Subject: 250 mL media bottle

We supply hospital and teaching laboratories and want our own reusable glass screw-cap media bottle, 250 mL nominal, at 100,000 a year. Technicians mix, steam-sterilise, store and pour media and buffers in it, then wash it and start again. At present the last drop runs down the outside and contaminates gloves and benches; that has to stop.

The mouth must take the filters, dispensers and caps our customers own: GL45 thread to DIN 168-1, pitch 4 mm, neck 44.3 to 45.0 mm over the thread and 41.6 to 42.3 at its root, clear for 24 mm below the rim, bore 30 mm within 0.3. The cap must fit other GL45 bottles: 45.15 to 45.55 mm at the thread root, 42.45 to 42.85 at its crests, 23.6 deep.

Above 250 mL we need at least 25 mL of air for shaking, and marks every 50 mL up to 200, true to 10%. Our trays have 80 mm cells with 160 mm of height, cap loosened. Empty mass is 300 g at most. It must stand on a trolley tilted 10 degrees.

It sees steam at 121 °C, a -20 °C freezer, ethanol and bleach, and media at 100 °C poured into a bottle at 20 °C. Closed, it must not leak upside down, cold included. Loosened half a turn, it must let steam through, and trapped gas must escape while at least one full turn of thread still holds. Hands will tighten the cap to 2.5 N m. Some users bake the bare glass in a dry oven, so anything that can't take that must come off without tools.

We aim for 2.50 euros ex works, complete. The maker is a laboratory glassworks. Apart from the thread, its glass tooling can only be cut round, and it has no labour for finishing glass by hand.

## Design

**A body for the tray and the scale**

The cases that size this bottle are the hot fill, the steam cycle with the cap loose, the cold store with the cap tight, and a hand closing the cap at 2.5 N m. The mouth is fixed by GL45, so the body is where I have freedom.

I start with the glass. Filling at 100 °C into a 20 °C bottle is an 80 K step. Fully restrained, borosilicate 3.3 sees about EαΔT/(1−ν) = 64,000 × 3.3e-6 × 80 / 0.8 = 21 MPa. Soda-lime glass would see about 65 MPa, so the cheaper glass is out.

The diameter comes next. A 60 mm body with a 3 mm wall has an inside area of 2,290 mm². It needs 109 mm of height to hold 250 mL below the shoulder, and with floor, shoulder and cap it ends near 170 mm, over the tray's 160. An 80 mm body leaves no play in the cell, and its marks close up to 11.6 mm. I take 70 mm outside and 64 inside. That gives 3,217 mm², so 50 mL is 15.5 mm of height. The first mark is 21.8 mm up, which allows for the raised floor and the rounded heel. A fourth millimetre of wall would add about 30 g along the straight body and use up nearly all the mass allowance, so the wall stays at 3.

The inside holds about 242 mL up to where the shoulder begins, 41 in the cone and 26 in the neck: 309 mL to the brim. The nominal 250 mL stands at the shoulder with about 59 mL of air above it.

Cutting the bottle from drawn tube and working the neck in a flame would give an even wall, but it takes a skilled hand for each piece. At 100,000 a year I have the bottle blown from a gob in a split mould. A neck ring forms the thread, and a plunger sizes the 30 mm bore, so no mould seam crosses the sealing face and nothing is ground. The process wants a round body and generous inside radii. It also wants a neck bead for the take-out tongs, which is 49 mm across. The bead's conical top begins 24.5 mm below the rim. On a neck 2.5 mm shorter it would be 45.8 mm across at 24 mm, and a full-length skirt with a tight foot would touch it. The base is pushed up 2 mm in the middle and stands on three concentric ridges, which keep most of the hot base off the conveyor. Being concentric, they can be turned into a round bottom plate.

The scale is white enamel, screen printed and fired: four ticks and an upright line, 0.8 mm wide. A ground line would score the wall that takes the thermal shock.

**A seal that lets go before the thread does**

The obvious seal is a soft disc in the cap. It is another piece to buy and insert, media creep behind it, and it has to survive every steam cycle. The cost aim decides against it. I mould the seal into the cap as a thin plug that enters the glass bore.

The plug's wall is 0.6 mm and its crest is 30.7 mm across, 0.7 over the bore, so it bends inward and presses on the glass all round. A 30.3 bore takes 0.3 of that. Cooling from 20 to -20 °C takes 1.5e-4 × 40 × 30.7 = 0.18, which leaves 0.22 mm. Even at -40 °C about 0.12 remains. A 25 degree lead-in and the 0.6 mm round of the mouth start it without cutting.

The plug also sets the venting. Its tip reaches 1.5 mm below the rim, and half a turn lifts the cap 2 mm, so by then the tip stands 0.5 mm above the glass. The threads overlap by 10 mm, or 2.5 turns, so two turns still hold while gas escapes. In hot steam the cap can sink in its thread play and the plug grows. I estimate that 0.2 mm stays open.

A land 1 mm wide and 34.4 mm across meets the flat of the rim, stops the cap and seals a second time. I size it for 2.9 N m, a margin over the 2.5 a hand applies. With friction at 0.1 the pull is 2,900 / (0.1 × 17.2 + 0.129 × 21.8) = 640 N, or 5.9 MPa on 108 mm² of land. Across 2.5 turns of thread about 2 mm thick, the shear is under 1 MPa.

Polyethylene softens too close to 121 °C. PBT would take more heat than this cap ever sees, and costs more. Medical polypropylene stands steam, ethanol and bleach. The cap is injection moulded with a 2.4 mm top, 1 degree of draft outside, and 40 flutes that run out at the top so that they draw. The inner core has to leave first so that the plug can spring inward. Then the threaded sleeve unscrews, while eight small pockets in the foot of the cap hold it against turning.

**The last drop**

A stream breaks cleanly at a thin edge that water wets poorly. Glass wets well, and a lip thin enough to cut the stream would chip. So the edge becomes a separate polypropylene ring round the rim. It must also come off for the dry oven.

The glass carries a barb 38.4 mm across, with a 37.8 groove below it and a ledge 3.8 mm under the rim. The ring's bead is 37.4 mm inside. It stretches 0.5 mm a side over the barb, 2.7%, and drops into the groove. At the rim the ring is 0.3 mm a side smaller than the glass, to keep liquid out of the joint. At 121 °C it outgrows the glass by about 0.27, so at nominal sizes it still touches.

The lip overhangs the ring's wall by 1 mm. Fitted, it is 41.6 mm across, which passes the 42.45 crests of a GL45 cap. Its edge stands only 0.2 mm above the rim, so the flat liner of another cap can still reach the glass. The top slopes back inward so that the last drop returns to the mouth.

The ring is injection moulded and stripped warm off its core, stretching 2.4% over the widest steel. The parting line lies on the drip edge, because steel round the outside would stop the ring from stretching.

**Assembly**

The annealed and printed bottle is washed, inspected and stood on its base. The ring is pressed on from above, lip up, until it snaps in all round. The cap is screwed on until its land meets the rim. Samples are leak-tested upside down.

**Against the brief**

- Air above 250 mL: met, about 59 mL.
- Marks within 10%: to be tested. They are right within 1% at the drawn wall, but an average wall 1 mm off shifts them by about 6%. At the 50 mL mark a floor 1 mm off adds another 6%, and together they miss, so the glassworks must agree limits for both.
- Tray: met. The bottle is 70.1 mm across over the enamel and 147.5 mm high with the cap half a turn open.
- Mass: met, 264 g.
- 10 degree tilt: met against tipping. The outer ridge bears at about 28.5 mm radius and the empty bottle's centre of gravity, cap on, is about 69 mm up, so it tips near 22 degrees. Whether it slides on a wet trolley is to be tested.
- GL45 threads and 30 mm bore: called up to the standard, to be gauged on samples.
- 24 mm clear below the rim: met as drawn. The conical top of the neck bead begins at 24.5 mm, and the round that leads into it at 24.1. That leaves 0.1 mm for tolerance, so it is to be gauged too.
- Steam, ethanol and bleach: the materials suit them; repeated cycles are to be tested.
- Venting: met for trapped gas; one turn lifts the tip 2.5 mm clear and 1.5 turns hold. Half a turn for steam isn't shown: the 0.2 mm must be worked out at the thread's limits, and the plug shortened if it closes; steam flow is to be tested.
- Leaks upside down and at -20 °C: to be tested. The plug's creep isn't in the sums and has to be worked out. Whether freezing media cracks the glass is also to be tested. Polypropylene is also brittle at that temperature, so a cold cap shouldn't be dropped.
- Hot fill: to be tested. The standard thread and bore leave the neck 6 to 7.5 mm thick below the ring's ledge, and the bead more, beside a 3 mm wall. That makes the neck the place to watch, in annealing too.
- 2.5 N m: not shown. Land and thread are lightly stressed, but at 640 N the 2.4 mm top bends across the 5.3 mm from land to skirt: 6 × 4.5 × 5.3 / 2.4² = 25 MPa, near polypropylene's yield of about 30. The top needs a full sum with creep, and more thickness if it fails; whether the thread jumps is to be tested.
- Bare glass for the oven: cap and ring both come off by hand. I estimate 15 N to peel the ring with a nail under its lip, and about 105 N for a straight pull; to be tested.
- Last drop: to be tested. Any flash on the drip edge spoils it. The ring's stretch also relaxes with steam cycles, after which the barb alone holds it and liquid may seep behind. A notch in its foot drains the groove, but down the outside, so the press left after steam has to be worked out before release.
- 2.50 euros: not costed. Unground glass, no liner and polypropylene for both mouldings serve it.

design.py (build123d, millimetres) builds the pieces and their assembly, and ends with product, the parts list, where each made piece names the folder of its shop programs. Its other words: bodies: what moves as one, the first standing still; joints: a tree, each at 0 in the pose drawn; after: joints that move first; holds_by: the pair that keeps a setting, or hand, or load; flexible: thin and springy; stops: copies that meet at the end of a range; order: each copy with the way it comes from, and how far; show: about six seconds of the product at work; comes_out: pulls right out; bends: pressed aside as the other moves; yearly: how many are made in a year; spec: the ratings, loads, sizes and flows of such a product.

FILE: design.py
"""Borosilicate media bottle, 250 mL, with a GL45 screw cap and a pouring ring."""
from math import degrees, radians, tan

from build123d import *


# GL45 to DIN 168-1; the threads of neck and cap are both drawn plain at 45
thread_r, root_r, pitch = 45 / 2, 42.3 / 2, 4
bore_r, mouth_round = 30 / 2, 0.6  # GL45 bore
thread_z0, thread_z1, turns = 122, 135, 2.5  # the cap is free after these turns

# Bottle
body_r, body_wall = 70 / 2, 3  # the wall gives 50 mL a tick
push_up, crown_r, stand_r = 2, 12, 23  # hollow of the base
floor_z, floor_crown = 5, 1.5  # inside of the base
heel_r, heel_z, heel_round = 33.3, 14, 5
shoulder_z, shoulder_round = 83, 22
step_r, step_z, step_h = 29, 90, 3.5
neck_r, neck_z, neck_round = 22, 101.5, 11
bead_r, bead_z, bead_top, bead_round = 25.8, 110, 116.5, 1.8  # 49 across once rounded; leaves 24 clear below the rim
rim_r, rim_z, rim_round, seat_z = 37.7 / 2, 141, 0.3, 137.2  # the rim, and the pouring ring's ledge
barb_r, barb_h, groove_r, groove_h = 38.4 / 2, 1.4, 37.8 / 2, 0.5  # what the ring snaps over
furrows, furrow_r, furrow_step, furrow_w, furrow_depth = 2, 25, 2.5, 1.8, 0.4
ticks, tick_z, tick_step, tick_arc = 4, 21.8, 15.5, 28  # 50, 100, 150 and 200 mL
scale_at, line_w, enamel = -92, 0.8, 0.1

# Cap
cap_z, cap_h, cap_round = 119.5, 26, 1.5
band_r, band_h, grip_r, draft = 54.4 / 2, 6.3, 51.8 / 2, 1
flutes, flute_r, flute_depth = 40, 2.2, 0.8
cap_depth, ceiling_round = 23.6, 0.8  # GL45 cap
entry_r, entry_h, centring_r = 24, 1.5, 23.3
land_r, land_w = 17.2, 1  # the stop and second seal, on the glass rim
plug_wall, plug_h, plug_lead = 0.6, 3.6, 25  # its tip is out of the mouth at half a turn
plug_press, crest_drop, crest_h = 0.35, 3, 0.2  # the seal, a side over the bore; tight in a 30.3 bore at -40 C
crest_rise = 0.2  # over the plug's root
dogs, dog_r, dog_d, dog_h = 8, 25.5, 1.4, 1.5  # pockets for the mould's fixed ring, while its sleeve unscrews

# Pouring ring
ring_h, ring_wall, ring_lead, snap_h = 4, 0.5, 0.2, 0.4
ring_catch, ring_press, waist_press = 0.5, 0.3, 0.2  # a side, at bead, rim and barb; it grows 0.27 at 121 C
lip_r, lip_land = 41 / 2, 0.5  # stretched on the rim it passes the GL45 cap's crests of 42.45
notch_w, notch_h = 4, 0.3  # in the foot: it sinks the gate's scar and drains the groove

slope = tan(radians(draft))
flank = thread_r - root_r
scale_h = (ticks - 1) * tick_step
cap_thread_z = thread_z1 - turns * pitch - cap_z
crest_r = bore_r + plug_press
plug_r = crest_r - crest_rise
plug_tip_r = plug_r - plug_wall + plug_h * slope  # inside
snap_r, waist_r = barb_r - ring_catch, barb_r - waist_press
ring_r = waist_r + ring_wall

# Half sections are runs of corners: (radius, height, rounding)
furrow = [(-furrow_w / 2, 0, 1), (0, furrow_depth, 1.5), (furrow_w / 2, 0, 1)]
glass_outside = [
    (0, push_up, 0), (crown_r, push_up, 30), (stand_r, 0, 6),  # base
    *[(furrow_r + i * furrow_step + r, z, rounding) for i in range(furrows) for r, z, rounding in furrow],
    (heel_r, 0, heel_round), (body_r, heel_z, 80),  # heel
    (body_r, shoulder_z, shoulder_round), (step_r, step_z, 1), (step_r - 0.6, step_z + step_h, 5),  # shoulder
    (neck_r, neck_z, neck_round), (neck_r, bead_z, 0.4),  # neck
    (bead_r, bead_z + 1.2, bead_round), (root_r, bead_top, 1),  # neck bead
    (root_r, thread_z0 - flank, 0.6), (thread_r, thread_z0, 0),  # thread
    (thread_r, thread_z1, 0), (root_r, thread_z1 + flank, 0.6),
    (root_r, seat_z, 0.3), (groove_r, seat_z, 0.3), (groove_r, seat_z + groove_h, 0.5),  # ledge and groove
    (barb_r, seat_z + barb_h, 0.5), (rim_r, rim_z, rim_round),  # barb, and its lead-in from the rim
]
glass_inside = [
    (0, floor_z + floor_crown, 0), (crown_r, floor_z + floor_crown, 60),  # floor
    (heel_r - 2.4, floor_z, 4), (body_r - body_wall, heel_z, 60),  # heel
    (body_r - body_wall, shoulder_z - 1.5, shoulder_round - body_wall),  # shoulder
    (bore_r, neck_z + 2.5, neck_round + body_wall), (bore_r, rim_z, mouth_round),  # bore
]
ring_inside = [
    (snap_r, snap_h, 0), (snap_r, groove_h, 0.3),  # snap bead
    (waist_r, barb_h, 1), (rim_r - ring_press, rim_z - seat_z, 0),  # hugs the barb, and seals level with the rim
]
ring_outside = [
    (lip_r, ring_h, 0), (lip_r - 0.05, ring_h - lip_land, 0),  # drip edge; the top drains back to the rim
    (ring_r, ring_h - lip_land - 0.2, 0.4), (ring_r - 0.05, 0, 0),  # a nail hooks under the lip; wall
    (snap_r + ring_lead, 0, 0),  # lead-in
]


def section(corners):
    """The face inside a closed run of rounded corners, on the XZ plane."""
    with BuildSketch(Plane.XZ) as sketch:
        with BuildLine():
            FilletPolyline([c[:2] for c in corners], radius=[c[2] for c in corners], close=True)
        make_face()
    return sketch.sketch


def make_bottle():
    with BuildPart() as bottle:
        revolve(section(glass_outside + glass_inside[::-1]), Axis.Z)
        # Volume scale, in enamel: a tick at every 50 mL, and the upright line that joins them
        scale_plane = Plane.XZ.rotated((0, 0, scale_at))
        with BuildSketch(scale_plane):
            with Locations([(body_r, tick_z + i * tick_step) for i in range(ticks)]):
                Rectangle(2 * enamel, line_w)
        revolve(axis=Axis.Z, revolution_arc=tick_arc)
        with BuildSketch(scale_plane):
            with Locations((body_r, tick_z + scale_h / 2)):
                Rectangle(2 * enamel, scale_h + line_w)
        revolve(axis=Axis.Z, revolution_arc=degrees(line_w / body_r))
    return bottle.part


def make_cap():
    land_z, tip_z, crest_z = rim_z - cap_z, cap_depth - plug_h, cap_depth - crest_drop
    outside = [
        (band_r, 0, 0), (band_r - band_h * slope, band_h, 0.4), (grip_r, band_h, 0),
        (grip_r - (cap_h - band_h) * slope, cap_h, cap_round), (0, cap_h, 0),
    ]
    plug = [
        (0, cap_depth, 0), (plug_r - plug_wall, cap_depth, 0.6), (plug_tip_r, tip_z, 0),
        (crest_r - (crest_z - tip_z) * tan(radians(plug_lead)), tip_z, 0),
        (crest_r, crest_z, 0.3), (crest_r, crest_z + crest_h, 0.5), (plug_r, land_z, 1), (plug_r, cap_depth, 0.5),
    ]
    land = [
        (land_r - land_w / 2 - 0.2, cap_depth, 0.6), (land_r - land_w / 2, land_z, 0),
        (land_r + land_w / 2, land_z, 0), (land_r + land_w / 2 + 0.2, cap_depth, 0.6),
    ]
    skirt = [
        (thread_r, cap_depth, ceiling_round), (thread_r, cap_thread_z, 0),
        (centring_r - 0.1, cap_thread_z - 1, 1), (centring_r, entry_h, 1), (entry_r, 0, 0),
    ]
    # One grip flute, leaning with the draft
    with BuildPart() as flute:
        with BuildSketch(Plane.XY.offset(band_h)):
            with Locations((grip_r + flute_r - flute_depth, 0)):
                Circle(flute_r)
        extrude(amount=cap_h, dir=(-slope, 0, 1))
    with BuildPart() as cap:
        revolve(section(outside + plug + land + skirt), Axis.Z)
        with PolarLocations(0, flutes):
            add(flute.part, mode=Mode.SUBTRACT)
        # Pockets in the foot of the band
        with BuildSketch():
            with PolarLocations(dog_r, dogs):
                Circle(dog_d / 2)
        extrude(amount=dog_h, taper=3, mode=Mode.SUBTRACT)
    return cap.part


def make_pouring_ring():
    with BuildPart() as ring:
        revolve(section(ring_inside + ring_outside), Axis.Z)
        # Notch in the foot
        with BuildSketch():
            with Locations((waist_r, 0)):
                Rectangle(notch_w, notch_w)
        extrude(amount=notch_h, taper=30, mode=Mode.SUBTRACT)
    return ring.part


if __name__ == "__main__":
    assembly = Compound(children=[
        Location((0, 0, 0)) * make_bottle(),  # Bottle-1
        Location((0, 0, seat_z)) * make_pouring_ring(),  # Pouring ring-1
        Location((0, 0, cap_z)) * make_cap(),  # Cap-1
    ])

gl45 = {"d": 2 * thread_r, "pitch": pitch}
neck_thread = {"male": True, **gl45, "from": [0, 0, thread_z0], "to": [0, 0, thread_z1]}
cap_thread = {"male": False, **gl45, "from": [0, 0, cap_thread_z], "to": [0, 0, cap_depth - ceiling_round]}
# The cap vents by half a turn and leaves its thread at free; from there a hand lifts it straight off
vent, free, cap_lift = 180, 360 * turns, 20
breakaway = [[0, 0], [3, 1900], [15, 1300], [30, 1150], [110, 20], [vent, 20]]  # degrees, N mm
blue = "#2a3c9e plastic"
cap_on_glass, ring_on_glass = ["Cap-1", "Bottle-1"], ["Pouring ring-1", "Bottle-1"]
by_cap = {"joint": "cap", "grip": "Cap-1", "at": [grip_r - flute_depth, 0, cap_z + 15], "hold": "Bottle-1",
          "by": [cap_on_glass], "source": "worked"}
by_ring = {"joint": "ring", "grip": "Pouring ring-1", "hold": "Bottle-1", "by": [ring_on_glass], "source": "worked"}
under_lip, over_wall = [(ring_r + lip_r) / 2, 0, seat_z + ring_h - lip_land], [ring_r, 0, seat_z + ring_h]

product = {
    "name": "Glass screw-cap media bottle, 250 mL, GL45",
    "yearly": 100000,
    "pieces": {
        "Bottle": {"folder": "bottle", "material": "borosilicate glass 3.3", "finish": "clear", "threads": [neck_thread]},
        "Pouring ring": {"folder": "pouring_ring", "material": "PP medical", "finish": blue, "flexible": True},
        "Cap": {"folder": "cap", "material": "PP medical", "finish": blue, "threads": [cap_thread]},
    },
    "bodies": {"bottle": ["Bottle-1"], "ring": ["Pouring ring-1"], "cap": ["Cap-1"]},
    "joints": [
        {"name": "cap", "type": "screw", "on": "bottle", "moves": "cap", "at": [0, 0, rim_z], "axis": [0, 0, 1],
         "pitch": pitch, "range": [0, free], "comes_out": True, "holds_by": cap_on_glass},
        {"name": "ring", "type": "slide", "on": "bottle", "moves": "ring", "at": [0, 0, seat_z], "axis": [0, 0, 1],
         "range": [0, ring_h], "comes_out": True, "after": {"cap": free}, "holds_by": ring_on_glass},
    ],
    # The cap's land meets the glass rim; the ring's foot meets the ledge
    "stops": [
        {"joint": "cap", "at": 0, "between": cap_on_glass},
        {"joint": "ring", "at": 0, "between": ring_on_glass},
    ],
    "bends": [ring_on_glass],
    "order": [
        {"put": ["Bottle-1"]},
        {"put": ["Pouring ring-1"], "from": [0, 0, 1], "travel": 10},
        {"put": ["Cap-1"], "from": [0, 0, 1], "travel": 30},
    ],
    "show": [
        {"move": {"cap": vent}, "seconds": 1}, {"move": {"cap": free}, "seconds": 2}, {"move": {"cap": 0}, "seconds": 3},
    ],
    "spec": {
        "size": [2 * body_r, 2 * body_r, cap_z + cap_h],
        "grams": 264,
        "mates": [["Bottle-1", "GL45 neck"], ["Cap-1", "GL45 cap"]],
        "wetted": ["Bottle-1", "Cap-1", "Pouring ring-1"],
        "meets": ["water", "ethanol", "bleach", "autoclave"],
        "range_c": [-40, 121],  # heated only with the cap loose
        "loads": [{"joint": "cap", "newton_metres": 2.9}],
        "acts": [
            {"act": "screw cap open", **by_cap, "from": 0, "to": free, "curve": [*breakaway, [free, 10]]},
            {"act": "lift the cap off", "grip": "Cap-1", "at": by_cap["at"], "mate": "GL45 neck", "by": ["weight"],
             "curve": [[0, 0.15], [cap_lift, 0.15]], "source": "worked"},
            {"act": "lift the full bottle and pour", "grip": "Bottle-1", "at": [body_r, 0, 50], "mate": "bench",
             "by": ["weight"], "curve": [[0, 0], [1, 4.9], [100, 4.9]], "source": "worked"},
            {"act": "screw cap close", **by_cap, "from": free, "to": 0,
             "curve": [[free, 10], [110, 20], [55, 1800], [10, 1350], [0, 2500]]},
            {"act": "loosen the cap half a turn for steam", **by_cap, "from": 0, "to": vent, "curve": breakaway},
            # Forces for a straight pull or push; worked round from one side the ring takes about 15 N
            {"act": "pull the pouring ring off for dry heat", **by_ring, "at": under_lip, "from": 0, "to": ring_h,
             "curve": [[0, 90], [0.3, 105], [1, 70], [1.4, 25], [3.2, 10], [3.6, 0], [ring_h, 0]]},
            {"act": "press the pouring ring on", **by_ring, "at": over_wall, "from": ring_h, "to": 0,
             "curve": [[ring_h, 0], [3.6, 0], [3.2, 45], [1.2, 100], [1, 75], [0.2, 85], [0, 100]]},
        ],
    },
}
